Notes from the visit to the organic rice growers' cooperative.

They want a paddy field weeding robot: a small unmanned machine that goes over flooded, newly planted rice and stirs the top of the mud, so that weed seedlings come loose and the clouded water shades the rest. Hand weeding takes them too long, and herbicide is ruled out. They and neighbouring groups would take about 50 a year.

**Field**
- Rows are 300 mm apart. Seedlings may be bent over, but not caught or torn.
- Water is 40 to 110 mm deep through the season. Within one field the depth varies by about 50 mm. A hand adjustment between fields is fine.
- Stirred width at least 400 mm, at 0.5 m/s or more. The soil tool drags with about 20 N.

**Running**
- It takes the 18 V, 6 Ah slide-on tool packs that they own, and runs an hour on one at a mean of about 80 W.
- It is steered by radio from the bank and records its track by satellite. It must stop when the radio is lost, and by a button on the machine.
- Electrics to IP65. It must stay afloat if holed.

**Handling**
- It has to fit a van space 1,500 mm long, 700 mm wide and 500 mm high, and weigh no more than 15 kg.
- People will haul it to the bank by hand, with up to 200 N.
- The growers mend things in a shed with spanners and hex keys. They want to replace worn pieces themselves.

**Money**
Materials and bought parts should stay under 2,000 euros a machine, with any tooling paid back in the first year.

**Us**
We are a general small-machinery maker. We can cast, mould, machine, print, weld, press, form, route, cut and fold in metal and plastic, here or through regular suppliers. Coating, rubber goods, electronics and catalogue parts are also easy to get.

---

**What the field asks**

The tool drags with 20 N, so two driven wheels push with 10 N each. At 0.5 m/s that is only 10 W; motor losses, slip and churned mud take the rest. One pack holds 18 V x 6 Ah = 108 Wh, so an hour's run allows 108 W at most. The other load cases are 200 N of hauling, wheels stalled in mud, and one wheel in a rut.

**1. Float the weight and drive through the mud**

- A wading machine of 15 kg on two wheels puts 74 N on each and sinks to its belly in a soft spot. Four wheels need two more drives.
- An air propeller 400 mm across needs at least 160 W for 20 N, more than the 108 W that an hour's run allows.
- So a flat hull, 510 mm wide and 47 mm thick, carries the weight and slides over the seedlings. Two lugged wheels reach the mud and steer by their difference in speed.
- The wheels stand 267 to 287 mm from the centre plane. With the robot centred between two rows, those rows lie at 150 mm, 117 mm clear of the wheels.

**2. Let the wheels follow the mud**

With a fixed axle, a 50 mm change of depth would lift the wheels off the mud or the hull out of the water. The wheels therefore sit on a carriage that rocks 8 degrees each way about a pin 249 mm behind the axle. This moves the axle about 35 mm up and down.

The pin's height matters. It lies 101 mm above the mud, so each newton of thrust beyond the brush's drag takes 101/249 = 0.41 N off the wheels. The carriage's own weight then leaves little grip to spare. Two springs of 58 N, acting 69 mm from the pin, give 8.0 N m and put 8.0/0.249 = 32 N of hull weight on the wheels.

**3. Set the depth by hand**

Season depth changes slowly, so a motor for it would be wasted money. Acetal sliders run in slotted uprights, 30 mm down and 70 mm up from the normal setting. Two M6 screws a side clamp them, and their nuts are captive, so one key does it from outside.

**4. Choose the drive by torque and price**

- Lugs on a 410 mm circle roll 1.29 m a turn. At 42 rpm and 30% slip this gives 0.63 m/s.
- 10 N at 205 mm needs 2.1 N m. A worm gearmotor of the window-lift kind gives 4 N m rated and 8 N m peak.
- It is cheap, and the worm holds without a brake. A planetary drive with brake and encoder would eat into the 2,000 euros for precision that mud cannot use.
- The motor carries no wheel load. A stainless stub shaft runs in two 6001 bearings 40 mm apart, behind a double-lip seal and a greased skirt on the hub.
- The 6 mm side plate is wheel arm, back of the motor's pod and cooler in one. A saddle leads the can's heat into it.

**5. Wheels from plate**

Each wheel is routed from 20 mm HDPE, with twelve lugs 7 mm wide. At peak torque, 39 N on the tip of one lug, 18 mm from its root, gives 4.3 MPa; HDPE yields at about 25 MPa. No mould is needed, and a grower can change a wheel by undoing five screws, one of them the hub cap's.

**6. A brush pressed down by springs**

Nylon bristles give way round seedlings, where rigid tines would tear them. The brush is 450 mm wide. It weighs little under water, so two springs of 46 N at a height of 41 mm press it down with 3.8 N m. A second hole in each horn gives 2.3 N m for young rice. Polyurethane buffers catch the arms at both stops.

**7. Floats that cannot fill**

- Each core is solid closed-cell polystyrene, routed and bonded into a vacuum-formed ASA tray. Bottom and sides are one piece, with no seam or hole under water.
- Blind threaded sleeves in the deck take every screw that goes into a float.
- The bows are raked at 15 to 19 degrees. A hinged nose rides up over ridges, from 10 to 30 degrees.
- A hollow moulded hull would need a large tool and would flood when holed.

**8. A frame to haul and carry by**

Two rails of 15 x 20 mm tube join hull and tail, with a folded crossbar between them. Crush tubes keep the bolts from denting the thin walls. The grip is a 12 x 1 mm tube, 192 mm clear between its stands. With 200 N at its middle it sees 200 x 192/4/88 = 109 MPa, which 6063-T6 carries with its yield strength of at least 170 MPa.

**9. No moulds at 50 a year**

Three boxes and their lids would take six moulds. At an assumed 5,000 euros each, that is 600 euros a robot in the first year. They are printed in ASA and sealed with clear lacquer instead. Flat metal pieces are laser cut, some folded; most round ones are turned. The trays need only simple forms.

**10. Electrics in separate, unpluggable housings**

- Control, battery and motor driver have a box each. The satellite and radio receivers stand under a plastic radome. Lids squeeze 3 mm sponge to 2 mm, with their screws outside the seal.
- The battery lid has captive thumb screws.
- A 10 A fuse guards the pack.
- One contact of the stop button drops the drive relay; the other disables the motor bridges, so a stuck relay cannot keep the wheels turning. The controller drops both when the radio is lost.
- Power runs in 2 x 1.25 mm² cable, signals in 8 x 0.25 mm² screened cable. Each cable ends in a sealed M12 plug. The two from deck to carriage have 370 mm of free length for rocking and height setting.

**Making**

- Routed: foam cores, wheels. Vacuum formed: trays.
- Laser cut: decks, uprights, side plates. Cut and folded: crossbar, cross beam, brush arms.
- Turned: sleeves, shafts, hubs, bearing housings, spacers, washers, spring anchors, pivot bushes.
- Milled: sliders, motor saddles. Sawn: rails, brush bar, grip, hinge rod, crush tubes. Cut from sponge sheet: gaskets. Etched and assembled: control and driver boards.
- Printed: boxes, lids, pod covers, radome, hinges, small fittings.
- Bought: gearmotors, bearings, seals, springs, buffers, strip brush, battery dock, connectors, switches, receivers, fasteners.

**Assembly and service**

1. Bond the floats, with their sleeves.
2. Bolt the uprights to the rails, and screw the left rail to the hull.
3. Build each drive on its side plate with its slider. Join the plates by the beam; add driver box, pods, brush and springs.
4. Clamp the carriage to the left upright, then add the right rail and clamp that side.
5. Fit crossbar, tail, grip and nose, then the boxes, cables and radome.
6. Pin on the hubs; add wheels and caps.
7. Try the stop button and radio loss on a stand, then float the robot and set its height.

Wheels, brush and boxes come off with hex keys and spanners.

**Check against the brief**

- Stirred width: met, 444 mm across the tufts for the 400 mm asked. Rows: met, the wheels run 117 mm clear. Seedlings not caught or torn: to be tested.
- Depth: at the normal setting the hull's bottom is 53 mm above the mud and draws an estimated 6 to 19 mm. With the rocker's travel that covers 38 to 95 mm, and 125 mm at the lowest setting. The season's 40 to 110 mm and the 50 mm within a field are met on paper; to be tested afloat.
- Speed: 0.63 m/s calculated; to be tested in mud.
- 20 N drag: the motors have the torque. Grip on the mud is estimated at 34 N at the worst end of the rocker; to be tested.
- One hour: 108 Wh/80 W = 1.35 h; to be tested.
- Track recording: a satellite receiver feeds the controller, but storage for the track is not laid out yet; missed so far. Before release, the control board must get a memory card holder, and the controller must write each position to the card. The holder's place among the board's parts, its lines to the controller and its supply have to be worked out; the model doesn't have it. Stop button and radio loss: provided, to be tested. IP65: to be tested.
- Afloat when holed: solid cores, estimated to displace 1.8 times the mass; to be tested.
- Van space: met, about 1,355 x 620 x 410 mm in 1,500 x 700 x 500 mm.
- Mass: the budget was 10 kg, but the pieces add up to an estimated 12.3 kg. Under 15 kg; to be weighed.
- 200 N hauling: the grip's tube holds by calculation. Its printed stands and their screws have still to be calculated, and the whole path is to be tested.
- Shed repairs: met for wheels, brush, grip and pod covers. With cross-headed screws, covers, radome, grip and driver box would also need a screwdriver, so their tapping screws have hexagon washer heads, which a spanner turns. Bearings need circlip pliers, and a torn tray is a bonding job. Floats, and drives complete with hub on their side plates, are therefore stocked as ready-built spares that go on with hex keys and spanners; they cost more than a bare tray or bearing. Missed for boards, battery dock, fuse holder, ground plate and skids, whose screws still need a screwdriver. Missed so for boxes and radome too: they come off without one, but a new box or radome has to take over these parts from the old. To mend both, the tapping screws concerned must give way to hex-socket screws in heat-set inserts, like the lids'; the model doesn't have these yet.
- Cost: not costed, so neither the 2,000 euros nor the payback of tooling is shown. Worm gearmotors, hand height setting and the absence of moulds serve it. The parts list must be priced before release, with the tray forms spread over the first 50 machines.

Weak spots that remain:
- Turning on the spot has little margin, an estimated 12.3 N m against 9.9 N m. With the 34 N of grip at the rocker's worst end it would be only 34 x 0.277 = 9.4 N m, too little. Turning on the spot needs no net thrust, which would unload the wheels, so the true figure may be higher; it has yet to be worked out. If it falls short, the rocker springs must be stronger.
- Afloat, freeboard is only about 20 mm. If the deck floods in the floating trial, the cores must be thicker.
- The motor cans may reach 70 °C on a hot day. The motor's maker must be asked whether it bears that.
- The grip lies far behind the centre of mass, so it serves for hauling only; the robot is carried by its rails.

design.py (build123d, millimetres) builds the pieces and their assembly, and ends with product, the parts list, where each made piece names the folder of its shop programs. Its other words: bodies: what moves as one, the first standing still; joins: how the copies of a body hold; joints: a tree, each at 0 in the pose drawn; holds_by: the pair that keeps a setting, or hand, or load; lifted: off the floor for this move; stops: copies that meet at the end of a range; rolls: how it runs on the floor; springs: their two ends; cables: drawn only; order: each copy with the way it comes from, and how far; show: about six seconds of the product at work; along: threaded on before the wire is fixed; digs: goes into the ground; yearly: how many are made in a year; spec: the ratings, loads, sizes and flows of such a product; drives: what moves each axis; balances: it walks, flies, swims or balances; harnesses: wires and cables with their ends, holds and runs, cut to length. Part 1 of 3:

FILE: design.py
"""Floating paddy field weeder: two lugged wheels on a rocking, height-adjustable carriage drag a brush over the mud.

x points aft, the left side is -y, the mud is z = 0 and the axle stands at x = 0. Sizes that end in _W are distances from the centre plane.
"""
from math import atan2, cos, degrees, radians, sin, tan

from build123d import *


LEFT, RIGHT = SIDES = (-1, 1)
UP, DOWN, AFT, FORE = (0, 0, 1), (0, 0, -1), (1, 0, 0), (-1, 0, 0)
CLEAR = {2.9: 3.2, 3.5: 4, 4: 4.5, 4.2: 4.5, 5: 5.5, 6: 6.6}  # clearance holes by screw size
PILOT = {2.9: 2.3, 3.5: 2.8, 4.2: 3.3}  # pilot holes of thread-forming screws

# Floats: a solid foam core, which cannot flood, is bonded into a formed tray, the skin, and the deck is let into the tray's rim
DECK_Z, DECK_T = 100, 1
SIDE_DRAFT, BILGE_R, KNEE_R = 3, 5, 60
TRIM_DROP = 0.4  # the rim is trimmed this much below the deck, on which rails and hinges lie
DECK_GAP, BEAD_B, BEAD_H, CORE_BAND = 0.2, 4, 3, 10  # a bead of polyurethane in the core's rebate seals deck to skin, above the water
HULL_W, FLOAT_R = 255, 10
WELL_X, WELL_IN_W, WELL_OUT_W = -35, 158, 226  # wells into which the pods dip
HULL_HALF = [(-479, 224), (-425, HULL_W), (78, HULL_W), (78, WELL_OUT_W), (WELL_X, WELL_OUT_W), (WELL_X, WELL_IN_W), (335, WELL_IN_W)]
TAIL_HALF = [(522, HULL_W), (734, HULL_W), (752, 90)]
NOSE_HALF = [(-116, 30), (-58, 214), (-2, 224)]  # from the hinge
# Half the plan, thickness of the core, wall of the skin, and run and rise of the raked bow
# The hull's bow starts above the flap's heel wherever the flap stands, so that seedlings meet only slopes; the nose's thicker skin is the bumper.
HULL, TAIL, NOSE = (HULL_HALF, 45, 0.8, 80, 21), (TAIL_HALF, 45, 1.1, 60, 21), (NOSE_HALF, 35, 1.4, 40, 12)
SLEEVE_HOLE, SLEEVE_D, SLEEVE_FLANGE_D, SLEEVE_FLANGE_T = 10, 9.9, 18, 1.5
HULL_SLEEVE_L, NOSE_SLEEVE_L, SLEEVE_THREAD, SLEEVE_FLOOR = 32, 19, 13, 3  # the short sleeve also stands over the rakes of hull and tail
CORE_HOLE, CORE_SINK_D = 12, 18.5
SEAM_X, SEAM_B, SEAM_DEPTH = -311, 0.4, 0.3

# Nose flap
HINGE_X, HINGE_H, HINGE_YS = -480, 11, (-200, 0, 200)
NOSE_TILT = 10
NOSE_LIFT = 20
LEAF_B, BLADE_B, KNUCKLE_R, FORK_ROOT = 20, 8, 9, 10
FORK_L, TONGUE_L, LEAF_TIP = 65, 50, 4
FORK_SCREWS, TONGUE_SCREWS, LEAF_SEAT, LEAF_SINK_D = (22, 48), (-19, -39), 6, 10.5
ROD_D, ROD_L, ROD_BORE, ROD_THREAD, ROD_DRILL = 6, 422, 6.4, 9, 12  # the washers seat on the rod, 1 clear of the outer forks

# Rails and what sits on them
RAIL_B, RAIL_H, RAIL_WALL, RAIL_IN_W = 15, 20, 1.2, 235
RAIL_W, RAIL_Z, RAIL_TOP = RAIL_IN_W + RAIL_B / 2, DECK_Z + RAIL_H / 2, DECK_Z + RAIL_H
RAIL_FROM, RAIL_TO = -345, 730
CAP_X, CLIP_X, RAIL_SCREW_XS = -333, 595, (-60, 60, 708)
SADDLE_B, SADDLE_TOP, SADDLE_PLAY = 23, 5, 0.4
CLEAT_X, CLEAT_L, CLEAT_BOLTS, CLEAT_EYE_Z = 373, 72, (-22, 22), 52
UPRIGHT_BOLT_XS = (237, 292)
CRUSH_D, CRUSH_WALL, CRUSH_HOLE = 8, 1, 8.2  # set in through the wall of rail or brush bar that the bolted piece covers

# Crossbar, bolted to both rails, and the grip by which the robot is drawn to the bank; it is carried by the rails
BAR_X, BAR_B, BAR_H, BAR_WALL = 545, 40, 20, 2
BAR_TAB_B, BAR_RELIEF, BAR_BOLTS = 30, 5, (-7.5, 7.5)
KNOB_X, KNOB_W, KNOB_STEM = 538, 137, 16
GRIP_D, GRIP_WALL, GRIP_FROM, GRIP_TO, GRIP_H = 12, 1, -205, 10, 39
STAND_B, STAND_L, STAND_SOCKET = 21, 20, 12
STAND_FOOT_B, STAND_FOOT_H, STAND_SCREW_H = BAR_B - 2 * BAR_WALL, 16, 10
STAND_Z = DECK_Z + BAR_WALL
STAND_YS = (GRIP_FROM + STAND_SOCKET - STAND_L / 2 - 0.3, GRIP_TO - STAND_SOCKET + STAND_L / 2 + 0.3)

# Uprights and carriage
UPRIGHT_T = 3
PLATE_T = 6  # peak torque and 20 N sideways move a rim 5 of the 12 to the hull
UPRIGHT = [(226, DECK_Z), (305, DECK_Z), (320, 334), (262, 338)]
SIGHT_SLOT = [(290, 140), (295, 215)]
SLOT_ORIGIN, SLOT_LEAN, SLOT_B, KEYHOLE_D = (264, 188), 10, 12, 20
CLAMP_PITCH, HEIGHT_RANGE = 55, (-30, 70)
SLIDER_B, SLIDER_FROM, SLIDER_TO, SLIDER_T, SLIDER_R = 76, -28, 69, 11.8, 5
KEY_B, KEY_H = SLOT_B - 0.3, 2.5
SLIDER_POCKET, SLIDER_POCKET_AT, SLIDER_POCKET_DEPTH = (21, 44), (24, 18.5), 9  # they end above the stop slot
TEE_D, TEE_L, TEE_FLANGE_D, TEE_FLANGE_T, TEE_SINK = 7.5, 9, 19, 1.3, 1.6  # captive clamp nuts
# The carriage rocks on the sliders, so that the wheels follow the mud over 35 up and down.
ROCK_ALONG, ROCK_STOP_R, ROCK_ANGLE, ROCK_PLAY = -88, 72, 8, 0.2
HANGER_B, HANGER_R, HANGER_T, ROCK_SHOULDER_L, ROCK_SINK_D = 44, 13, 8.4, 6, 14
ROCK_WEB = ROCK_SHOULDER_L - 2 * ROCK_PLAY
# Two springs from the sliders lift its tail with 58 N each. Their 8 N m put hull weight on the wheels, which keep 33 N each at rated thrust.
# A spring's wire, outside diameter, free length inside the loops, N/mm and N of initial tension
ROCKER_SPRING, BRUSH_SPRING, SPRING_NECK = (2, 17, 94, 1.43, 10), (1.8, 15, 92, 1.25, 9), 10.5
HANG_ALONG, HANG_ACROSS = 56, 25  # the spring's upper anchor on the slider
ANCHOR_D, ANCHOR_L, ANCHOR_BORE, ANCHOR_FOOT_D, ANCHOR_FOOT_T, ANCHOR_GROOVE_D, ANCHOR_GROOVE_B = 11, 25, 6.2, 15, 2, 8.5, 2.5
CLAMP_WASHER_D, CLAMP_WASHER_T = 26, 5
UPRIGHT_W = RAIL_IN_W - UPRIGHT_T
SLIDER_W = UPRIGHT_W - SLIDER_T
PLATE_OUT_W = SLIDER_W - ROCK_PLAY
PLATE_W = PLATE_OUT_W - PLATE_T
PLATE_TAIL = [(214, 68), (268, 59), (326, 114), (326, 158), (270, 183)]
BEAM_X, BEAM_Z, BEAM_B, BEAM_T, BEAM_LIP, BEAM_TAB, BEAM_TAB_B = 242, 158, 100, 2.5, 15, 30, 72
BEAM_BOLTS, BEAM_BOLT_DROP, BEAM_RELIEF = (-46, 46), 22.5, 14  # the bolts stand in ears, ahead of and behind the slider's hanger
BEAM_CORNER_R, BEAM_EAR_R = 8, 5  # the beam twists when one wheel rises, so the inside corners at lips and ears are round
BEAM_EARS = (BEAM_BOLTS[1] - BEAM_BOLTS[0], 2 * (BEAM_TAB - BEAM_BOLT_DROP))
BEAM_DRAIN_D, BEAM_DRAINS = 48, [(0, s * y) for s in SIDES for y in (30, 108)]
CORD_EYE = (317, 150)

# Wheels
AXLE_Z = LUG_R = 205
RIM_R, TREAD_IN_R, RIM_IN_R, DISC_R, SPOKE_B, WINDOW_R = 187, 180, 165, 63, 32, 5
LUGS, LUG_B, LUG_ROOT_R, LUG_PHASE = 12, 7, 4.5, 8
WHEEL_T, WEB_T, WHEEL_OUT_W = 20, 10, 287
SPOKE_DIMPLE_R, SPOKE_DIMPLE_DEPTH = 85, 4
WHEEL_TURN = {LEFT: 7, RIGHT: 22}
WHEEL_PCD, PILOT_D = 46, 25
WEB_W = WHEEL_OUT_W - WEB_T
HUB_D, HUB_T, HUB_RECESS_D, HUB_RECESS, PILOT_L, PIN_D, PIN_W = 58, 11, 35.5, 6, 9.5, 4, 282
CAP_D, CAP_T, CAP_NOSE_D, CAP_H = 61, 8, 33, 22
CAP_RECESS_D = 16  # for the centre screw, under a blanking plug

# Wheel drives; bearing 6001, lip seal 15 x 28 x 7, grooves to DIN 471 and DIN 472
SHAFT_D, BEARING_D, BEARING_B, BEARING_WS = 12, 28, 8, (213, 253)
SEAL_LAND_D, SEAL_B = 15, 7
SHAFT_FROM, SHAFT_STEP, SHAFT_TO, SHAFT_THREAD, SHAFT_DRILL = 182, 206, 303, 11, 14
DRIVE_D, DRIVE_FLATS, FLAT_L = 10, 8, 23.5
SHAFT_GROOVE_D, SHAFT_GROOVE_B, BORE_GROOVE_D, BORE_GROOVE_B = 11.5, 1.1, 29.4, 1.3
HOUSING_FROM, HOUSING_TO, HOUSING_D, HOUSING_LIP_D = 211, 271, 34, 24
HOUSING_FLANGE_D, HOUSING_FLANGE_T, MOTOR_PCD, MOTOR_THREAD = 64, 5, 50.8, 16
SHOULDER_W, HUB_SEAT_W = BEARING_WS[1] + BEARING_B, WEB_W - HUB_T + HUB_RECESS
SPACER_L, SPACER_D, SPACER_BORE = BEARING_WS[1] - BEARING_WS[0] - BEARING_B, 27.8, 24
INNER_SPACER_D, INNER_SPACER_BORE = 15, 12.2
FLANGE_RING_D, FLANGE_CORD, FLANGE_REBATE = 60, 1.5, 1.15  # O-ring outside the motor screws
MOTOR_SOCKET, CAN_D, CAN_Y, CAN_H = (50, -12), 40, 20, 24
# Each motor's 33 W of heat go through a pad and a saddle into the side plate, and on to air and water.
SINK_X, SINK_L, SINK_B, SINK_H, SINK_FOOT, SINK_FOOT_T, SINK_SCREWS = 85, 70, 34, 10, 11, 4, (-22, 22)
PAD_T, PAD_GAP = 1.25, 1  # free and squeezed

# Pods, from the axle
POD_SLOPE, POD_R, POD_WALL, POD_DEPTH = 24, 6, 2, 49
POD = [(-23, 67), (-61, -20), (158, -98), (185, -80), (185, -24)]
POD_SCREWS = [(-19.9, 59.1), (-52.9, -16.5), (52, -53.9), (157.2, -91.3), (137.7, -9.8), (48, 29.4)]
POD_GLAND_AT, POD_STEP_AT, POD_STEP_L, POD_STEP_H = 210, 35, 54, 2  # along the top
POD_VENT, POD_SEAT_D, POD_RIM_B = (-22, -6), 11.4, 5
SPONGE_T, SPONGE_GAP, COLLAR_D = 3, 2, 6.4  # gaskets, free and squeezed, and the collars that their screws stop on
POD_W = PLATE_W - SPONGE_GAP

# Brush
PIVOT, ARM_SLOPE, BRUSH_RANGE = (225, 80), 5, (-16, 14)
ARM_L, ARM_B, ARM_HEAD_B, ARM_TAB, ARM_W, ARM_BOLTS = 230, 20, 36, 55, 204, (20, 43)
STOP_R, STOP_SLOT_B, ARM_CORD_X, ARM_T, ARM_BEND_R = 34, 8.8, 125, 4, 5
BUFFER_D, BUFFER_BORE = 20, 8.5  # elastomer spring ISO 10069-1 on each stop screw, which catches the brush when its cord is let go
ARM_SLOT_B, ARM_SLOT_ANGLE, ARM_BELLY, ARM_BELLY_R = BUFFER_D + 0.5, -11, (30, -33), 15  # the slot lies low, so that the arm passes under its spring
# Two springs of 46 N on the arms' horns give 3.8 N m, which leaves 8 N on the tips at a drag of 20 N; the inner holes give 2.3 N m, for young rice.
# The horns lean forward, so that their lever grows as the brush drops and the springs slacken.
HORN_HS, HORN_ANGLE, HORN_R, HORN_HOLE = (50, 36), 130, 6, 4
HORN_CHAMFER, SPRING_PIN_X = 1, 316
BRUSH_SPRING_W, ROCKER_SPRING_W = ARM_W - ARM_T / 2, 198
SHOULDER_D, SHOULDER_L = 8, 16  # ISO 7379
BUSH_BORE, BUSH_D, BUSH_FLANGE_D, BUSH_FLANGE_T, BUSH_L = 8.2, 12, 18, 9.8, 5.8
BRUSH_BAR_L, BRUSH_L, TUFTS, TUFT_L, TUFT_TRAIL = 430, 450, 45, 50, 36

# Boxes: length, width, height of the body, height of the lid, the lid screws' distance from the centre plane
CONTROL, BATTERY, DRIVER = (140, 200, 92, 28, 60), (196, 230, 86, 24, 70), (140, 180, 40, 15, 55)
CONTROL_X, BATTERY_X, DRIVER_X = -241, 5, 257
WALL, BOX_R, RIM_B, SKIRT_H, LID_CHAMFER = 1.8, 8, 3, 6, 4
LIP_T, LIP_H, LID_PLAY = 1.6, 4, 0.7  # skirt and lip make the groove of a lid's gasket
RETAINER_D, RETAINER_T = 7, 0.6  # keeps a thumb screw in the battery lid
THUMB_HOLE = 4.8  # ISO 273 coarse
EAR_B, EAR_L, EAR_SCREW = 16, 16, 11
SKID_L, SKID_B, SKID_H, SKID_TAB, SKID_BOLT, SKID_SCREW = 240, 18, 16, 6, 112, 80
BOX_Z = DECK_Z + SKID_H
CONTROL_FEET, BATTERY_FEET, DRIVER_FEET = (58, SKID_SCREW), (SKID_SCREW, 106), (22, 64)
GLAND_HOLE, GLAND_L, GLAND_THREAD, CABLE_D = 16.5, 23, 10, 7  # M16 x 1.5
SOCKET_L, SOCKET_BACK, PLUG_L, PLUG_THREAD = 10, 8, 42, 7  # M12 x 1 connectors to IEC 61076-2, whose sockets take the glands' hole
INLET_L, ELBOW_H, ELBOW_L = 16, 16, 34
SWITCH_HOLE, STOP_HOLE = 12.4, 22.5
STOP_AT = (8, 74)  # on the control box's lid, beside the radome
RING_CORD, RING_GROOVE = 2, 1.5  # O-rings under the flanges of the fittings
# Openings: the wall's outward direction, place along the wall, height, diameter
PORT, STARBOARD = (0, LEFT, 0), (0, RIGHT, 0)
CONTROL_PORTS = {"signal": (PORT, -21, 62, GLAND_HOLE), "power": (PORT, 29, 62, GLAND_HOLE), "switch": (PORT, 53, 70, SWITCH_HOLE),
                 "battery": (AFT, 78, 36, GLAND_HOLE), "aerial": (AFT, -30, 36, GLAND_HOLE), "vent": (STARBOARD, 35, 58, GLAND_HOLE)}
BATTERY_PORTS = {"battery": (FORE, 0, 36, GLAND_HOLE), "vent": (AFT, 0, 60, GLAND_HOLE)}
DRIVER_PORTS = {"power": (PORT, -13, 18, GLAND_HOLE), "signal": (PORT, 16, 18, GLAND_HOLE),
                "left": (PORT, 45, 18, GLAND_HOLE), "right": (STARBOARD, 45, 18, GLAND_HOLE)}
DRIVER_VENT = (FORE, 0, 18, GLAND_HOLE)
BOARD_T, BOARD_R, BOARD_Z, BOARD_INSET = 1.6, 3, 10, 4.5
CONTROL_BOARD, CONTROL_BOARD_X, DRIVER_BOARD, DRIVER_BOARD_X = (90, 110), -15, (96, 76), 12
DOCK_AT, DOCK_SCREWS, FUSE_AT, FUSE_SCREWS = (40, 49), (40, 30), (-40, 68), (-16, 16)
DOCK_CONTACT_XS = (-19, 19)

# Radome
RADOME_X, RADOME_H, RADOME_FOOT, RADOME_TOP, RADOME_R = -233, 104, (102, 74), (86, 60), 14
RADOME_FLANGE, RADOME_FLANGE_T, RADOME_SCREWS = (116, 100), 3, [(x, s * 43) for x in (-50, 0, 50) for s in SIDES]
RADOME_PAD, RADOME_GLAND_Z = (43, 48.5), 58
GROUND_PLATE, GROUND_T, GROUND_Z, GROUND_SCREWS = (74, 44), 1, 88, [(-30, -14), (30, 14)]
GNSS_AT = (6, 0)
# The radio receiver stands between two ribs on the front wall, aerial up, a third of a wavelength from ground plate and screws.
RECEIVER_SIZE, RECEIVER_Z, RECEIVER_PLUG_X, RIB = (26, 18, 7), 34, -8, 2
RADOME_LEAN = degrees(atan2((RADOME_FOOT[0] - RADOME_TOP[0]) / 2, RADOME_H - 4))
RECEIVER_SEAT = Pos(WALL - RADOME_FOOT[0] / 2, 0) * Rot(0, RADOME_LEAN, 0) * Plane((0, 0, RECEIVER_Z), UP, AFT).location
RADOME_Z = BOX_Z + CONTROL[2] + SPONGE_GAP + CONTROL[3] + SPONGE_GAP

# Cable holders
DECK_CLAMP, BEAM_CLAMP, CLAMP_SPAN, CLAMP_H, CLAMP_GROOVE = (-105, -139), (204, -146), 16, 10, 6
POST_X, POST_Y, POST_H, POST_EYE_H, POST_FOOT, POST_SLIT = -138, -172, 92, 12, -34, 5.5


def polar(r, angle, origin=(0, 0)):
    return origin[0] + r * cos(radians(angle)), origin[1] + r * sin(radians(angle))


def turned(point, angle):
    return polar(point[1], angle + 90, polar(point[0], angle))


def on_slot(along, across=0):
    """x and z of a point measured along and across the upright's slot."""
    return polar(across, -SLOT_LEAN, polar(along, 90 - SLOT_LEAN, SLOT_ORIGIN))


def corners(half, centre=(0, 0)):
    return [(centre[0] + i * half[0], centre[1] + j * half[1]) for i in SIDES for j in SIDES]


def board_holes(size, x=0):
    return corners((size[0] / 2 - BOARD_INSET, size[1] / 2 - BOARD_INSET), (x, 0))


def facing(origin, way=UP, x_dir=None):
    """A place whose z axis points along way."""
    return Plane(origin, x_dir or ((0, 1, 0) if way[0] else (1, 0, 0)), way).location


def port(box, opening, inward=0):
    """The place of an opening in a box's wall; its z axis points out."""
    way, along, z, _ = opening
    return facing((way[0] * (box[0] / 2 - inward) or along, way[1] * (box[1] / 2 - inward) or along, z), way)


def hooked(a, b, beyond):
    """Where a spring's loops bear: so far beyond a, and at the far side of the anchor b."""
    way = (Vector(b) - Vector(a)).normalized()
    return Vector(a) - way * beyond, Vector(b) + way * ANCHOR_GROOVE_D / 2


def ear_points(box):
    return corners((box[0] / 2 + EAR_SCREW, box[4]))


STOP_PIN = polar(STOP_R, sum(BRUSH_RANGE) / 2 + ARM_SLOT_ANGLE - ARM_SLOPE, PIVOT)
HORN = polar(HORN_HS[0], HORN_ANGLE - ARM_SLOPE, PIVOT)
SPRING_PIN, SPRING_HANG = (SPRING_PIN_X, HORN[1]), on_slot(HANG_ALONG, HANG_ACROSS)
BRUSH_HOOKS = hooked(HORN, SPRING_PIN, -HORN_HOLE / 2 + 0.1)
ROCKER_HOOKS = hooked(SPRING_HANG, SPRING_PIN, ANCHOR_GROOVE_D / 2)
ROCK_PIN, ROCK_STOP = on_slot(ROCK_ALONG), on_slot(ROCK_ALONG + ROCK_STOP_R)
POD_TOP = (Vector(POD[4]) - Vector(POD[0])).normalized()
POD_TOP_FACE = Plane((*POD[0], -POD_DEPTH / 2), POD_TOP, (-POD_TOP.Y, POD_TOP.X, 0))
SINK_POINTS = [(x, -(SINK_B + SINK_FOOT) / 2) for x in SINK_SCREWS]
FORK_POINTS = [(HINGE_X + x, y) for y in HINGE_YS for x in FORK_SCREWS]
TONGUE_POINTS = [(x, y) for y in HINGE_YS for x in TONGUE_SCREWS]
SKID_POINTS = corners((CONTROL_FEET[0], SKID_BOLT), (CONTROL_X, 0)) + corners((SKID_BOLT, BATTERY_FEET[1]), (BATTERY_X, 0))
HULL_POINTS = [(x, s * RAIL_W) for s in SIDES for x in (CAP_X, *RAIL_SCREW_XS[:2])] + SKID_POINTS + [DECK_CLAMP, (POST_X, POST_Y + POST_FOOT)]
TAIL_POINTS = [(x, s * RAIL_W) for s in SIDES for x in (CLIP_X, RAIL_SCREW_XS[2])]
KNOB_POINTS = [(KNOB_X, s * KNOB_W) for s in SIDES]
# The places of a float's sleeves, by their length
HULL_SEATS = {HULL_SLEEVE_L: HULL_POINTS, NOSE_SLEEVE_L: FORK_POINTS}
TAIL_SEATS = {HULL_SLEEVE_L: TAIL_POINTS, NOSE_SLEEVE_L: KNOB_POINTS}
NOSE_SEATS = {NOSE_SLEEVE_L: TONGUE_POINTS}
BRUSH_BOLT_YS = [s * (ARM_W - w) for s in SIDES for w in ARM_BOLTS]


# ---------------------------------------------------------------- features

def block(xs, ys, zs, mode=Mode.ADD):
    with Locations((xs[0], ys[0], zs[0])):
        Box(xs[1] - xs[0], ys[1] - ys[0], zs[1] - zs[0], align=Align.MIN, mode=mode)


def wide(size):
    return -size / 2, size / 2


def posts(points, d, z0, z1, mode=Mode.ADD, plane=Plane.XY):
    with Locations(*[plane.location * Pos(x, y, (z0 + z1) / 2) for x, y in points]):
        Cylinder(d / 2, z1 - z0, mode=mode)


def holes(points, d, z0, z1, plane=Plane.XY):
    posts(points, d, z0, z1, Mode.SUBTRACT, plane)


def outline(points, radius=0, plane=Plane.XY):
    with BuildSketch(plane) as sketch:
        with BuildLine():
            Polyline(*points, close=True)
        make_face()
        if radius:
            fillet(sketch.vertices(), radius)
    return sketch.sketch


def rounded(size, radius, z=0, grow=0):
    with BuildSketch(Plane.XY.offset(z)) as sketch:
        RectangleRounded(size[0] + 2 * grow, size[1] + 2 * grow, radius + grow)
    return sketch.sketch


def lathe(points):
    """Revolves a profile of (diameter, z) about z."""
    revolve(outline([(d / 2, z) for d, z in points], plane=Plane.XZ), Axis.Z)


def side_profile(points, width, y=0):
    """Extrudes a profile of (x, z) evenly about y."""
    extrude(outline(points, plane=Plane.XZ.offset(-y)), width / 2, both=True)


CENTRE = [(0, 0)]


# ---------------------------------------------------------------- floats

def float_plan(half, inset, z=0):
    """z = 0 is the top of the core."""
    with BuildSketch(Plane.XY.offset(z)) as plan:
        add(outline([(x, -y) for x, y in half] + half[::-1], FLOAT_R))
        if inset:
            offset(amount=-inset)
    return plan.sketch


def tray_blank(shape, inset, top):
    """Drafted sides on a flat bottom with a raked bow, inset from the skin's outer face."""
    half, core, wall, run, rise = shape
    slope = degrees(atan2(rise, run))
    knee, stern = (half[0][0] + run + inset * tan(radians(slope / 2)), inset - core - wall), half[-1][0] + FLOAT_R
    stem = polar(run + rise, 180 - slope, knee)
    with BuildPart() as blank:
        extrude(float_plan(half, inset, top), top + core + 2 * wall, dir=DOWN)
        draft([face for face in blank.faces() if abs(face.normal_at().Z) < 0.1], Plane.XY, -SIDE_DRAFT)
        with BuildSketch(Plane.XZ) as profile:
            add(outline([stem, knee, (stern, knee[1]), (stern, core), (stem[0], core)]))
            fillet(profile.vertices().sort_by_distance(knee)[0], KNEE_R - inset)
        extrude(amount=2 * HULL_W, both=True, mode=Mode.INTERSECT)
    return blank.part


def bilge(blank):
    """The edges between bottom and sides."""
    edges = [edge for face in blank.faces() if face.normal_at().Z < -0.5 for edge in face.edges()]
    return [edge for edge in edges if edges.count(edge) == 1]


def tray_form(shape, inset=0, top=0):
    with BuildPart() as form:
        add(tray_blank(shape, inset, top))
        fillet(bilge(form.part), BILGE_R - inset)
    return form.part


def float_deck(shape, seats):
    with BuildPart() as deck:
        extrude(float_plan(shape[0], shape[2] + DECK_GAP), DECK_T, dir=UP)
        for points in seats.values():
            holes(points, SLEEVE_HOLE, 0, DECK_T)
    return deck.part


def core_plan(shape, depth=CORE_BAND, inset=0):
    """The outline of a core at that depth; in a band at the top its sides are upright."""
    return float_plan(shape[0], shape[2] + depth * tan(radians(SIDE_DRAFT)) + inset)


def float_core(shape, seats):
    with BuildPart() as core:
        add(tray_form(shape, shape[2], -CORE_BAND))
        extrude(Pos(0, 0, -BEAD_H) * core_plan(shape), CORE_BAND - BEAD_H, dir=DOWN)
        extrude(core_plan(shape, inset=BEAD_B), BEAD_H, dir=DOWN)
        for length, points in seats.items():
            holes(points, CORE_HOLE, -length, 0)
            holes(points, CORE_SINK_D, -SLEEVE_FLANGE_T, 0)
    return core.part


def float_skin(shape):
    """Bottom and sides in one, with no hole and no seam under water."""
    with BuildPart() as skin:
        add(tray_form(shape, top=DECK_T - TRIM_DROP))
        add(tray_form(shape, shape[2], DECK_T), mode=Mode.SUBTRACT)
    return skin.part


def make_hull_deck():
    with BuildPart() as deck:
        add(float_deck(HULL, HULL_SEATS))
        block([SEAM_X + x for x in wide(SEAM_B)], wide(2 * RAIL_IN_W), (DECK_T - SEAM_DEPTH, DECK_T), Mode.SUBTRACT)
    return deck.part


def make_hull_core():
    return float_core(HULL, HULL_SEATS)


def make_hull_skin():
    return float_skin(HULL)


def make_tail_deck():
    return float_deck(TAIL, TAIL_SEATS)


def make_tail_core():
    return float_core(TAIL, TAIL_SEATS)


def make_tail_skin():
    return float_skin(TAIL)


def make_nose_deck():
    return float_deck(NOSE, NOSE_SEATS)


def make_nose_core():
    return float_core(NOSE, NOSE_SEATS)


def make_nose_skin():
    return float_skin(NOSE)


SLEEVE_SPIGOT = [(SLEEVE_D - 0.6, 0), (SLEEVE_D, -0.3), (SLEEVE_D, -DECK_T)]


def sleeve_shank(length):
    return [(SLEEVE_D - 1, -length), (SLEEVE_D, 0.5 - length), *((d, -DECK_T - SLEEVE_FLANGE_T) for d in (SLEEVE_D, SLEEVE_FLANGE_D))]


def crush_sleeve(length):
    """Blind, tapped M5 and flush with the deck, under which its flange is bonded."""
    with BuildPart() as sleeve:
        lathe([(0, 0), *SLEEVE_SPIGOT, (SLEEVE_FLANGE_D, -DECK_T), *sleeve_shank(length)[::-1], (0, -length)])
        holes(CENTRE, 5, -SLEEVE_THREAD, 0)
        holes(CENTRE, 4.2, SLEEVE_FLOOR - length, 0)
    return sleeve.part


def make_hull_sleeve():
    return crush_sleeve(HULL_SLEEVE_L)


def make_nose_sleeve():
    return crush_sleeve(NOSE_SLEEVE_L)


def leaf_holes(xs):
    """Sunk for screws that go from above into the float's sleeves."""
    holes([(x, 0) for x in xs], CLEAR[5], -HINGE_H, 0)
    holes([(x, 0) for x in xs], LEAF_SINK_D, LEAF_SEAT - HINGE_H, KNUCKLE_R)


def make_hinge_fork():
    with BuildPart() as fork:
        side_profile([(1, -HINGE_H), (FORK_L, -HINGE_H), (FORK_L, LEAF_TIP - HINGE_H), (16, KNUCKLE_R), (0, KNUCKLE_R)], LEAF_B)
        posts(CENTRE, 2 * KNUCKLE_R, *wide(LEAF_B), plane=Plane.XZ)
        block(wide(2 * FORK_ROOT), wide(BLADE_B + 0.6), wide(2 * HINGE_H), Mode.SUBTRACT)
        holes(CENTRE, ROD_BORE, *wide(LEAF_B), Plane.XZ)
        leaf_holes(FORK_SCREWS)
    return fork.part


def make_hinge_tongue():
    """Its blade has two flats, which meet the fork's root at either end of the flap's travel."""
    lower = [turned((FORK_ROOT, z), NOSE_TILT) for z in (-7.5, -3)]
    upper = [turned((FORK_ROOT, z), NOSE_TILT + NOSE_LIFT) for z in (3, 6)]
    with BuildPart() as tongue:
        side_profile([(-FORK_ROOT, -HINGE_H), (-FORK_ROOT, KNUCKLE_R), (-16, KNUCKLE_R), (-TONGUE_L, LEAF_TIP - HINGE_H), (-TONGUE_L, -HINGE_H)], LEAF_B)
        side_profile([(-FORK_ROOT, -HINGE_H), (-3, -HINGE_H), *lower, *upper, (-FORK_ROOT, KNUCKLE_R)], BLADE_B)
        holes(CENTRE, ROD_BORE, *wide(LEAF_B), Plane.XZ)
        leaf_holes(TONGUE_SCREWS)
    return tongue.part


def make_hinge_rod():
    with BuildPart() as rod:
        Cylinder(ROD_D / 2, ROD_L)
        for end in (Plane.XY, Plane.YX):
            holes(CENTRE, 3, ROD_L / 2 - ROD_THREAD, ROD_L / 2, end)
            holes(CENTRE, 2.5, ROD_L / 2 - ROD_DRILL, ROD_L / 2, end)
            with Locations(end.location * Pos(0, 0, ROD_L / 2 - ROD_DRILL)):
                Cone(0, 1.25, 0.75, align=(Align.CENTER, Align.CENTER, Align.MAX), mode=Mode.SUBTRACT)
    return rod.part


# ---------------------------------------------------------------- frame

RAIL_TOP_HOLES = (CAP_X, *RAIL_SCREW_XS, CLIP_X)
RAIL_CRUSH_XS = (*UPRIGHT_BOLT_XS, *(BAR_X + x for x in BAR_BOLTS))
RAIL_SIDE_HOLES = (*RAIL_CRUSH_XS, *(CLEAT_X + x for x in CLEAT_BOLTS))  # the cleat fits either rail


def make_left_rail():
    """The crush tubes go in from the inner side, +y, so that nuts and heads bear on the outer wall."""
    with BuildPart() as rail:
        with BuildSketch(Plane.YZ.offset(RAIL_FROM)):
            Rectangle(RAIL_B, RAIL_H)
            Rectangle(RAIL_B - 2 * RAIL_WALL, RAIL_H - 2 * RAIL_WALL, mode=Mode.SUBTRACT)
        extrude(amount=RAIL_TO - RAIL_FROM)
        holes([(x, 0) for x in RAIL_TOP_HOLES], CLEAR[5], *wide(RAIL_H))
        holes([(x, 0) for x in RAIL_SIDE_HOLES], CLEAR[5], *wide(RAIL_B), Plane.XZ)
        holes([(x, 0) for x in RAIL_SCREW_XS], CRUSH_HOLE, -RAIL_H / 2, 0)
        holes([(x, 0) for x in RAIL_CRUSH_XS], CRUSH_HOLE, -RAIL_B / 2, 0, Plane.XZ)
    return rail.part


def make_right_rail():
    return other_hand(make_left_rail())


def make_long_crush_tube():
    return ring(CRUSH_D - 2 * CRUSH_WALL, CRUSH_D, RAIL_H - RAIL_WALL)


def make_short_crush_tube():
    return ring(CRUSH_D - 2 * CRUSH_WALL, CRUSH_D, RAIL_B - RAIL_WALL)


def make_rail_cap():
    top = RAIL_H + SADDLE_TOP
    with BuildPart() as cap:
        side_profile([(-57, 0), (14, 0), (14, top), (-24, top), (-57, 6)], SADDLE_B)
        chamfer([e for e in cap.edges() if abs(e.center().Y) > SADDLE_B / 2 - 0.1 and e.center().Z > top / 2 + 1], 3)
        block((RAIL_FROM - CAP_X - SADDLE_PLAY, 14), wide(RAIL_B + SADDLE_PLAY), (0, RAIL_H), Mode.SUBTRACT)
        holes(CENTRE, CLEAR[5], 0, top)
    return cap.part


def make_tail_clip():
    top = RAIL_H + SADDLE_TOP
    with BuildPart() as clip:
        side_profile([(-24, 0), (40, 0), (40, 6), (20, top), (-24, top)], SADDLE_B)
        chamfer(clip.edges().filter_by(Axis.X).group_by(Axis.Z)[-1], 3)
        block((-24, 40), wide(RAIL_B + SADDLE_PLAY), (0, RAIL_H), Mode.SUBTRACT)
        holes(CENTRE, CLEAR[5], 0, top)
    return clip.part


def make_cleat():
    """The lift cord is wound round its post to carry the robot with the brush up."""
    with BuildPart() as cleat:
        with BuildSketch(Plane.XZ) as face:
            Rectangle(CLEAT_L, 42, align=(Align.CENTER, Align.MIN))
            with Locations((0, 32)):
                Rectangle(30, 10, align=(Align.CENTER, Align.MIN), mode=Mode.SUBTRACT)
            fillet(face.vertices().group_by(Axis.Y)[-1], 10)
            chamfer(face.vertices().group_by(Axis.Y)[0], 5)
            with Locations((0, 42)):
                RectangleRounded(22, 38, 6)
        extrude(amount=SADDLE_B / 2, both=True)
        block(wide(CLEAT_L), wide(RAIL_B + SADDLE_PLAY), (0, RAIL_H), Mode.SUBTRACT)
        holes([(x, RAIL_H / 2) for x in CLEAT_BOLTS] + [(0, CLEAT_EYE_Z)], CLEAR[5], *wide(SADDLE_B), Plane.XZ)
    return cleat.part


BAR_KNOB_HOLES = [(x - BAR_X, y) for x, y in KNOB_POINTS]


def make_crossbar():
    """A folded channel, whose end tabs lie against the rails; the knobs only hold the tail float's front edge up to it."""
    with BuildPart() as bar:
        extrude(folded_u(Plane.XZ, BAR_B, BAR_H, BAR_WALL), RAIL_IN_W - BAR_RELIEF, both=True)
        extrude(folded_u(Plane.YZ, 2 * RAIL_IN_W, BAR_H, BAR_WALL), BAR_TAB_B / 2, both=True)
        holes(BAR_KNOB_HOLES, CLEAR[5], 0, BAR_WALL)
        holes([(x, RAIL_H / 2) for x in BAR_BOLTS], CLEAR[5], -RAIL_IN_W, RAIL_IN_W, Plane.XZ)
        holes([(y, BAR_WALL + STAND_SCREW_H) for y in STAND_YS], CLEAR[3.5], *wide(BAR_B), Plane.YZ)
    return bar.part


def make_grip():
    with BuildPart() as grip:
        posts(CENTRE, GRIP_D, 0, GRIP_TO - GRIP_FROM)
        holes(CENTRE, GRIP_D - 2 * GRIP_WALL, 0, GRIP_TO - GRIP_FROM)
    return grip.part


def make_grip_stand():
    """Its foot fills the channel, and takes a screw through each flange."""
    foot = STAND_FOOT_B / 2
    half = [(foot - BAR_WALL, 0), (foot, BAR_WALL), (foot, STAND_FOOT_H), (STAND_B / 2, GRIP_H - STAND_B / 2), (STAND_B / 2, GRIP_H)]
    with BuildPart() as stand:
        side_profile(half + [(-x, z) for x, z in half[::-1]], STAND_L)
        posts([(0, GRIP_H)], STAND_B, *wide(STAND_L), plane=Plane.XZ)
        holes([(0, GRIP_H)], GRIP_D + 0.5, -STAND_L / 2, STAND_SOCKET - STAND_L / 2, Plane.XZ)
        holes([(0, STAND_SCREW_H)], PILOT[3.5], -foot, foot, Plane.YZ)
    return stand.part


def make_upright():
    low, high = HEIGHT_RANGE[0], CLAMP_PITCH + HEIGHT_RANGE[1] - (KEYHOLE_D - SLOT_B) / 2
    with BuildPart() as upright:
        with BuildSketch():
            add(outline(UPRIGHT, 4))
            SlotCenterPoint(on_slot((low + high) / 2), on_slot(high), SLOT_B, mode=Mode.SUBTRACT)
            SlotCenterPoint((Vector(SIGHT_SLOT[0]) + Vector(SIGHT_SLOT[1])) / 2, SIGHT_SLOT[1], 6, mode=Mode.SUBTRACT)
        extrude(amount=UPRIGHT_T)
        holes([on_slot(high)], KEYHOLE_D, 0, UPRIGHT_T)
        holes([(x, RAIL_Z) for x in UPRIGHT_BOLT_XS], CLEAR[5], 0, UPRIGHT_T)
    return upright.part


# ---------------------------------------------------------------- carriage

SLIDER_POCKETS = [(s * SLIDER_POCKET_AT[0], SLIDER_POCKET_AT[1]) for s in SIDES]
CLAMP_HOLES = [(0, 0), (0, CLAMP_PITCH)]
HANG_HOLES = [(s * HANG_ACROSS, HANG_ALONG) for s in SIDES]  # the slider fits either side


def rock_slot(width):
    """The curved slot whose ends stop the carriage's rocking."""
    swing = ROCK_ANGLE - 0.3
    with BuildSketch() as slot:
        SlotArc(Edge.make_three_point_arc(*(polar(ROCK_STOP_R, 90 + a, (0, ROCK_ALONG)) for a in (-swing, 0, swing))), width)
    return slot.sketch


def make_slider():
    """Its tongue runs in the upright's slot, and the hanger below bears the carriage's pivot."""
    body = [(HANGER_B / 2, SLIDER_FROM), (SLIDER_B / 2, SLIDER_FROM), (SLIDER_B / 2, SLIDER_TO)]
    half = [(HANGER_R, ROCK_ALONG - HANGER_R), *body]
    with BuildPart() as slider:
        extrude(outline(half + [(-x, y) for x, y in half[::-1]], SLIDER_R), SLIDER_T, dir=UP)
        block(wide(SLIDER_B), (ROCK_ALONG - HANGER_R, SLIDER_FROM), (HANGER_T, SLIDER_T), Mode.SUBTRACT)
        with BuildSketch(Plane.XY.offset(SLIDER_T)):
            SlotCenterPoint((0, CLAMP_PITCH / 2), (0, CLAMP_PITCH), KEY_B)
        extrude(amount=KEY_H)
        chamfer(slider.edges().group_by(Axis.Z)[-1], 0.5)
        with BuildSketch(Plane.XY.offset(SLIDER_T)):
            with Locations(*SLIDER_POCKETS):
                RectangleRounded(*SLIDER_POCKET, SLIDER_R)
        extrude(amount=-SLIDER_POCKET_DEPTH, mode=Mode.SUBTRACT)
        holes(CLAMP_HOLES, TEE_D, 0, SLIDER_T + KEY_H)
        holes(CLAMP_HOLES, TEE_FLANGE_D + 1, 0, TEE_SINK)
        holes(HANG_HOLES, TEE_D, 0, SLIDER_T)
        holes(HANG_HOLES, TEE_FLANGE_D + 1, SLIDER_T - TEE_SINK, SLIDER_T)
        holes([(0, ROCK_ALONG)], BUSH_BORE, 0, HANGER_T)
        holes([(0, ROCK_ALONG)], ROCK_SINK_D, ROCK_WEB, HANGER_T)
        extrude(rock_slot(STOP_SLOT_B), SLIDER_T, dir=UP, mode=Mode.SUBTRACT)
        extrude(Pos(0, 0, ROCK_WEB) * rock_slot(ROCK_SINK_D), SLIDER_T, dir=UP, mode=Mode.SUBTRACT)
    return slider.part


def make_clamp_washer():
    with BuildPart() as washer:
        lathe([(CLEAR[6], 0), (CLAMP_WASHER_D, 0), (CLAMP_WASHER_D, CLAMP_WASHER_T - 1.5), (CLAMP_WASHER_D - 3, CLAMP_WASHER_T), (CLEAR[6], CLAMP_WASHER_T)])
    return washer.part


ANCHOR_GROOVES = (PLATE_W - BRUSH_SPRING_W, PLATE_W - ROCKER_SPRING_W, SLIDER_W - ROCKER_SPRING_W)
ANCHOR_PROFILE = [(ANCHOR_D - 1, ANCHOR_L), (ANCHOR_D, ANCHOR_L - 0.5), (ANCHOR_D, ANCHOR_FOOT_T), (ANCHOR_FOOT_D, ANCHOR_FOOT_T), (ANCHOR_FOOT_D, 0)]


def make_spring_anchor():
    """The springs' loops slip over its end and lie in the grooves: in the first two on a side plate, in the last on a slider."""
    with BuildPart() as anchor:
        lathe([(ANCHOR_BORE, ANCHOR_L), *ANCHOR_PROFILE, (ANCHOR_BORE, 0)])
        with Locations(*[(0, 0, z - ANCHOR_GROOVE_B / 2) for z in ANCHOR_GROOVES]):
            add(ring(ANCHOR_GROOVE_D, ANCHOR_FOOT_D, ANCHOR_GROOVE_B), mode=Mode.SUBTRACT)
    return anchor.part


def from_axle(points):
    return [(x, z - AXLE_Z) for x, z in points]


PLATE_THREADS = {6: from_axle([PIVOT, STOP_PIN, SPRING_PIN, ROCK_PIN, ROCK_STOP]), 4: [turned((SINK_X + x, CAN_Y + y), -POD_SLOPE) for x, y in SINK_POINTS]}


def side_plate_blank():
    with BuildPart() as blank:
        extrude(outline(POD[:3] + from_axle(PLATE_TAIL) + POD[4:], POD_R), PLATE_T, dir=UP)
        holes(CENTRE, HOUSING_D + 0.4, 0, PLATE_T)
        holes([polar(MOTOR_PCD / 2, a - POD_SLOPE) for a in (0, 120, 240)] + from_axle([CORD_EYE]), CLEAR[6], 0, PLATE_T)
        holes(from_axle([(BEAM_X + x, BEAM_Z - BEAM_BOLT_DROP) for x in BEAM_BOLTS]), CLEAR[5], 0, PLATE_T)
    return blank.part


def make_side_plate():
    """Back of the pod, wheel arm and the motor's cooler in one; its origin is on the axle."""
    with BuildPart() as plate:
        add(side_plate_blank())
        holes(POD_SCREWS, CLEAR[3.5], 0, PLATE_T)
        for size, points in PLATE_THREADS.items():
            holes(points, size, 0, PLATE_T)
    return plate.part


def make_motor_saddle():
    """Leads the heat of the motor's can to the side plate, on which z = 0 lies."""
    with BuildPart() as saddle:
        block(wide(SINK_L), wide(SINK_B), (0, SINK_H))
        block(wide(SINK_L), (-SINK_B / 2 - SINK_FOOT, 0), (0, SINK_FOOT_T))
        holes([(0, CAN_H)], CAN_D + 2 * PAD_GAP, *wide(SINK_L), Plane.YZ)
        holes(SINK_POINTS, CLEAR[4], 0, SINK_FOOT_T)
    return saddle.part


def folded_u(plane, span, leg, t):
    """Section of a sheet with two legs folded up at an inner radius of one thickness."""
    with BuildSketch(plane) as section:
        Rectangle(span, leg, align=(Align.CENTER, Align.MIN))
        with Locations((0, t)):
            Rectangle(span - 2 * t, leg, align=(Align.CENTER, Align.MIN), mode=Mode.SUBTRACT)
        fillet(section.vertices().group_by(Axis.Y)[1], t)
        fillet(section.vertices().group_by(Axis.Y)[0], 2 * t)
    return section.sketch


BEAM_BOX_HOLES = corners(DRIVER_FEET, (DRIVER_X - BEAM_X, 0))
BEAM_CLAMP_HOLE = (BEAM_CLAMP[0] - BEAM_X, -BEAM_CLAMP[1])


def make_cross_beam():
    """A shallow pan, fitted with its flanges down."""
    with BuildPart() as beam:
        extrude(folded_u(Plane.XZ, BEAM_B, BEAM_LIP, BEAM_T), PLATE_W - BEAM_RELIEF, both=True)
        extrude(folded_u(Plane.YZ, 2 * PLATE_W, BEAM_TAB, BEAM_T), BEAM_TAB_B / 2, both=True)
        with BuildSketch(*(Plane.XZ.offset(w) for w in (-PLATE_W, PLATE_W - BEAM_T))):
            with Locations((0, BEAM_BOLT_DROP)):
                SlotCenterToCenter(*BEAM_EARS)
        extrude(amount=BEAM_T)
        for axis, drop, radius in ((Axis.Z, BEAM_T / 2, BEAM_CORNER_R), (Axis.Y, BEAM_TAB - BEAM_EARS[1], BEAM_EAR_R)):
            roots = beam.edges().filter_by(axis).filter_by_position(Axis.Z, drop - 0.1, drop + 0.1)
            fillet([edge for edge in roots if abs(abs(edge.center().X) - BEAM_TAB_B / 2) < 0.1], radius)
        holes(BEAM_BOX_HOLES, CLEAR[4.2], 0, BEAM_T)
        holes([BEAM_CLAMP_HOLE], CLEAR[5], 0, BEAM_T)
        holes(BEAM_DRAINS, BEAM_DRAIN_D, 0, BEAM_T)
        holes([(x, BEAM_BOLT_DROP) for x in BEAM_BOLTS], CLEAR[5], -PLATE_W, PLATE_W, Plane.XZ)
    return beam.part


def pod_room(wall, z):
    with BuildSketch(Plane.XY.offset(z)) as room:
        add(outline(POD, POD_R))
        offset(amount=-wall)
    return room.sketch


def make_left_pod_cover():
    """Its rim is as wide as the gasket, which is stuck to it over the six collars."""
    ramp = WALL + POD_RIM_B - POD_WALL
    with BuildPart() as cover:
        extrude(outline(POD, POD_R), POD_DEPTH, dir=DOWN)
        chamfer(cover.edges().group_by(Axis.Z)[0], 1.5)
        extrude(pod_room(POD_RIM_B, 0), WALL, dir=DOWN, mode=Mode.SUBTRACT)
        loft([pod_room(POD_RIM_B, -WALL), pod_room(POD_WALL, -ramp)], ruled=True, mode=Mode.SUBTRACT)
        extrude(pod_room(POD_WALL, -ramp), POD_DEPTH - WALL - ramp, dir=DOWN, mode=Mode.SUBTRACT)
        posts(POD_SCREWS, 8, WALL - POD_DEPTH, 0)
        with Locations(*[(x, y, -4) for x, y in POD_SCREWS]):
            Cone(4, POD_SEAT_D / 2, 4)
        posts(POD_SCREWS, POD_SEAT_D, -2, 0)
        extrude(outline(POD, POD_R), POD_DEPTH, dir=DOWN, mode=Mode.INTERSECT)
        posts(POD_SCREWS, COLLAR_D, 0, SPONGE_GAP)
        holes(POD_SCREWS, PILOT[3.5], -10, SPONGE_GAP)
        with BuildSketch(POD_TOP_FACE) as step:
            with Locations((POD_STEP_AT, 0)):
                Rectangle(POD_STEP_L, POD_DEPTH - 4)
        extrude(step.sketch, POD_STEP_H, taper=50)
        holes([(POD_GLAND_AT, 0)], GLAND_HOLE, -POD_WALL, 0, POD_TOP_FACE)
        holes([POD_VENT], GLAND_HOLE, -POD_DEPTH, WALL - POD_DEPTH)
    return cover.part

def other_hand(part):
    with BuildPart() as mirrored:
        add(part)
        mirror(about=Plane.XZ, mode=Mode.REPLACE)
    return mirrored.part


def make_right_pod_cover():
    return other_hand(make_left_pod_cover())


def make_pod_gasket():
    with BuildPart() as gasket:
        with BuildSketch():
            add(outline(POD, POD_R))
            offset(amount=-POD_RIM_B, mode=Mode.SUBTRACT)
            with Locations(*POD_SCREWS):
                Circle(POD_SEAT_D / 2)
        extrude(amount=SPONGE_T)
        holes(POD_SCREWS, COLLAR_D + 0.2, 0, SPONGE_T)
    return gasket.part


FLANGE_W, REBATE_W = PLATE_OUT_W + HOUSING_FLANGE_T, PLATE_OUT_W + FLANGE_REBATE
HOUSING_NOSE = [(HOUSING_D - 1, HOUSING_TO), (HOUSING_D, HOUSING_TO - 0.5), (HOUSING_D, FLANGE_W), (HOUSING_FLANGE_D - 1, FLANGE_W), (HOUSING_FLANGE_D, FLANGE_W - 0.5)]
HOUSING_SPIGOT = [(HOUSING_D - 1, HOUSING_FROM), (HOUSING_D, HOUSING_FROM + 0.5), (HOUSING_D, PLATE_OUT_W), (FLANGE_RING_D, PLATE_OUT_W), (FLANGE_RING_D, REBATE_W)]
HOUSING_BORE = [(BEARING_D + 1, HOUSING_TO), (BEARING_D, HOUSING_TO - 1), (BEARING_D, BEARING_WS[0]), (HOUSING_LIP_D, BEARING_WS[0])]


def make_bearing_housing():
    """Both bearings and the seal share one H7 bore; lip, spacer and circlip locate the outer rings."""
    with BuildPart() as housing:
        lathe([*HOUSING_BORE, (HOUSING_LIP_D, HOUSING_FROM), *HOUSING_SPIGOT, (HOUSING_FLANGE_D, REBATE_W), *HOUSING_NOSE[::-1]])
        holes(CENTRE, BORE_GROOVE_D, SHOULDER_W, SHOULDER_W + BORE_GROOVE_B)
        holes([polar(MOTOR_PCD / 2, a) for a in (0, 120, 240)], CLEAR[6], PLATE_OUT_W, FLANGE_W)
    return housing.part


def ring(bore, outside, height):
    with BuildPart() as part:
        posts(CENTRE, outside, 0, height)
        holes(CENTRE, bore, 0, height)
    return part.part


def make_bearing_spacer():
    return ring(SPACER_BORE, SPACER_D, SPACER_L)


def make_inner_spacer():
    """Keeps the force off the balls while the shaft is pressed in."""
    return ring(INNER_SPACER_BORE, INNER_SPACER_D, SPACER_L)


DRIVE_FIT, FLATS_FIT, HUB_FIT, PILOT_FIT = DRIVE_D - 0.05, DRIVE_FLATS - 0.1, SHAFT_D - 0.03, PILOT_D - 0.1  # slip fits
SEAT_FIT = SHAFT_D + 0.01  # k6
SHAFT_INNER = [(DRIVE_FIT - 2, SHAFT_FROM), (DRIVE_FIT, SHAFT_FROM + 1), (DRIVE_FIT, SHAFT_STEP), (SEAT_FIT - 1, SHAFT_STEP),
               (SEAT_FIT, SHAFT_STEP + 1), (SEAT_FIT, SHOULDER_W), (SEAL_LAND_D, SHOULDER_W)]
SHAFT_OUTER = [(HUB_FIT - 1, SHAFT_TO), (HUB_FIT, SHAFT_TO - 0.5), (HUB_FIT, HUB_SEAT_W), (SEAL_LAND_D - 1, HUB_SEAT_W), (SEAL_LAND_D, HUB_SEAT_W - 1)]
HUB_PILOT = [(PILOT_FIT - 1, WEB_W + PILOT_L), (PILOT_FIT, WEB_W + PILOT_L - 0.5), (PILOT_FIT, WEB_W)]
HUB_RIM = [(HUB_D - 2, WEB_W - HUB_T), (HUB_D, WEB_W - HUB_T + 1)]
HUB_SKIRT = [(HUB_RECESS_D, WEB_W - HUB_T), (HUB_RECESS_D, HUB_SEAT_W), (SHAFT_D + 1, HUB_SEAT_W), (SHAFT_D, HUB_SEAT_W + 0.5)]


def make_stub_shaft():
    with BuildPart() as shaft:
        lathe([(0, SHAFT_FROM), *SHAFT_INNER, *SHAFT_OUTER[::-1], (0, SHAFT_TO)])
        holes(CENTRE, SEAL_LAND_D, BEARING_WS[0] - SHAFT_GROOVE_B, BEARING_WS[0])
        posts(CENTRE, SHAFT_GROOVE_D, BEARING_WS[0] - SHAFT_GROOVE_B, BEARING_WS[0])
        flat = FLATS_FIT / 2
        for ys in ((flat, DRIVE_D), (-DRIVE_D, -flat)):
            block(wide(DRIVE_D), ys, (SHAFT_FROM, SHAFT_FROM + FLAT_L), Mode.SUBTRACT)
        holes([(0, PIN_W)], PIN_D, *wide(SHAFT_D), Plane.XZ)
        holes(CENTRE, 5, SHAFT_TO - SHAFT_THREAD, SHAFT_TO)
        holes(CENTRE, 4.2, SHAFT_TO - SHAFT_DRILL, SHAFT_TO)
    return shaft.part


def make_hub():
    """Its skirt overlaps the housing by 5 and is packed with grease, so that weed and silt stay off the seal."""
    back, tip = WEB_W - HUB_T, WEB_W + PILOT_L
    with BuildPart() as hub:
        lathe([*HUB_SKIRT, (SHAFT_D, tip), *HUB_PILOT, (HUB_D, WEB_W), *HUB_RIM[::-1]])
        holes([polar(WHEEL_PCD / 2, a) for a in range(0, 360, 90)], 5, back, WEB_W)
        holes([(0, PIN_W)], PIN_D, *wide(PILOT_D), Plane.XZ)
    return hub.part


def make_left_wheel():
    """Its flat outer face is z = 0."""
    with BuildSketch() as windows:
        Circle(RIM_IN_R)
        Circle(DISC_R, mode=Mode.SUBTRACT)
        for angle in (0, 90):
            Rectangle(2 * RIM_R, SPOKE_B, angle, mode=Mode.SUBTRACT)
        fillet(windows.vertices(), WINDOW_R)
    with BuildPart() as wheel:
        with BuildSketch() as tread:
            Circle(RIM_R)
            with PolarLocations(RIM_R, LUGS, LUG_PHASE):
                RectangleRounded(2 * (LUG_R - RIM_R), LUG_B, 2)
            fillet([v for v in tread.vertices() if abs(Vector(v).length - RIM_R) < 0.01 and abs(v.Y) > 1], LUG_ROOT_R)
        extrude(amount=-WHEEL_T)
        holes(CENTRE, 2 * TREAD_IN_R, -WHEEL_T, -WEB_T)
        extrude(windows.sketch, -WHEEL_T, mode=Mode.SUBTRACT)
        holes(CENTRE, PILOT_D, -WEB_T, 0)
        holes([polar(WHEEL_PCD / 2, a) for a in range(0, 360, 90)], CLEAR[5], -WEB_T, 0)
        holes([polar(SPOKE_DIMPLE_R, a) for a in range(0, 360, 90)], CLEAR[5], -WEB_T, SPOKE_DIMPLE_DEPTH - WEB_T)
    return wheel.part


def make_right_wheel():
    return other_hand(make_left_wheel())


CAP_SEAT = SHAFT_TO - WHEEL_OUT_W + 0.2  # the washer nips the cap, then stops on the shaft


def make_hub_cap():
    with BuildPart() as cap:
        lathe([(SHAFT_D + 0.5, 0), (CAP_D, 0), (CAP_D, CAP_T - 2), (CAP_D - 4, CAP_T), (CAP_NOSE_D + 2, CAP_T), (CAP_NOSE_D, CAP_H), (CAP_RECESS_D, CAP_H),
               (CAP_RECESS_D, CAP_SEAT), (SHAFT_D + 0.5, CAP_SEAT)])
        fillet(cap.edges().group_by(Axis.Z)[-1].sort_by(SortBy.RADIUS)[-1], 3)
        holes([polar(WHEEL_PCD / 2, a) for a in range(0, 360, 90)], 11, 0, 4.4)
    return cap.part


# ---------------------------------------------------------------- brush

def arm_plan(length, s=RIGHT):
    """The flat of a brush arm from its pivot, with the spring's horn and the curved slot whose ends are the stops."""
    swing = (BRUSH_RANGE[1] - BRUSH_RANGE[0]) / 2 - 0.3
    track = [polar(STOP_R, s * (ARM_SLOT_ANGLE + a)) for a in (-swing, 0, swing)]
    half = [(0, ARM_HEAD_B / 2), (STOP_R + 12, ARM_HEAD_B / 2), (STOP_R + 50, ARM_B / 2), (length, ARM_B / 2)]
    edge = [(x, s * y) for x, y in (ARM_BELLY, (0, -ARM_HEAD_B / 2), *half, *((x, -y) for x, y in half[:1:-1]))]
    with BuildSketch() as plan:
        add(outline(edge[::-s]))
        fillet(plan.vertices().sort_by_distance(edge[0])[0], ARM_BELLY_R)
        Circle(ARM_HEAD_B / 2)
        SlotCenterPoint(polar(HORN_HS[0] / 2, s * HORN_ANGLE), polar(HORN_HS[0], s * HORN_ANGLE), 2 * HORN_R)
        Circle(BUSH_D / 2, mode=Mode.SUBTRACT)
        SlotArc(Edge.make_three_point_arc(*track), ARM_SLOT_B, mode=Mode.SUBTRACT)
        with Locations((ARM_CORD_X, 0)):
            Circle(CLEAR[5] / 2, mode=Mode.SUBTRACT)
    return plan.sketch


def make_right_brush_arm():
    t = ARM_T
    with BuildPart() as arm:
        extrude(arm_plan(ARM_L - 3 * t), t)
        with BuildSketch(Plane.XZ) as tab:
            add(outline([(ARM_L - 3 * t, 0), (ARM_L, 0), (ARM_L, ARM_TAB), (ARM_L - t, ARM_TAB), (ARM_L - t, t), (ARM_L - 3 * t, t)]))
            fillet(tab.vertices().sort_by_distance((ARM_L - t, t))[0], ARM_BEND_R)
            fillet(tab.vertices().sort_by_distance((ARM_L, 0))[0], ARM_BEND_R + t)
        extrude(amount=ARM_B / 2, both=True)
        holes([(0, z) for z in ARM_BOLTS], CLEAR[5], ARM_L - t, ARM_L, Plane.YZ)
        with Locations(*[facing((*polar(h, HORN_ANGLE), z), way) for h in HORN_HS for z, way in ((t, UP), (0, DOWN))]):
            CounterSinkHole(HORN_HOLE / 2, HORN_HOLE / 2 + HORN_CHAMFER, t, 90)
    return arm.part


def make_left_brush_arm():
    return other_hand(make_right_brush_arm())


BUSH_FIT = BUSH_D + 0.08  # press fit
BUSH_PROFILE = [(BUSH_FIT - 1, BUSH_L), (BUSH_FIT, BUSH_L - 1), (BUSH_FIT, 0), (BUSH_FLANGE_D, 0), (BUSH_FLANGE_D, -BUSH_FLANGE_T)]


def make_pivot_bush():
    with BuildPart() as bush:
        lathe([(BUSH_BORE, BUSH_L), *BUSH_PROFILE, (BUSH_BORE, -BUSH_FLANGE_T)])
    return bush.part


def make_brush_bar():
    with BuildPart() as bar:
        with BuildSketch(Plane.XZ):
            Rectangle(RAIL_B, RAIL_H)
            Rectangle(RAIL_B - 2 * RAIL_WALL, RAIL_H - 2 * RAIL_WALL, mode=Mode.SUBTRACT)
        extrude(amount=BRUSH_BAR_L / 2, both=True)
        holes([(y, 0) for y in BRUSH_BOLT_YS], CLEAR[5], *wide(RAIL_B), Plane.YZ)
        holes([(y, 0) for y in BRUSH_BOLT_YS], CRUSH_HOLE, 0, RAIL_B / 2, Plane.YZ)
    return bar.part
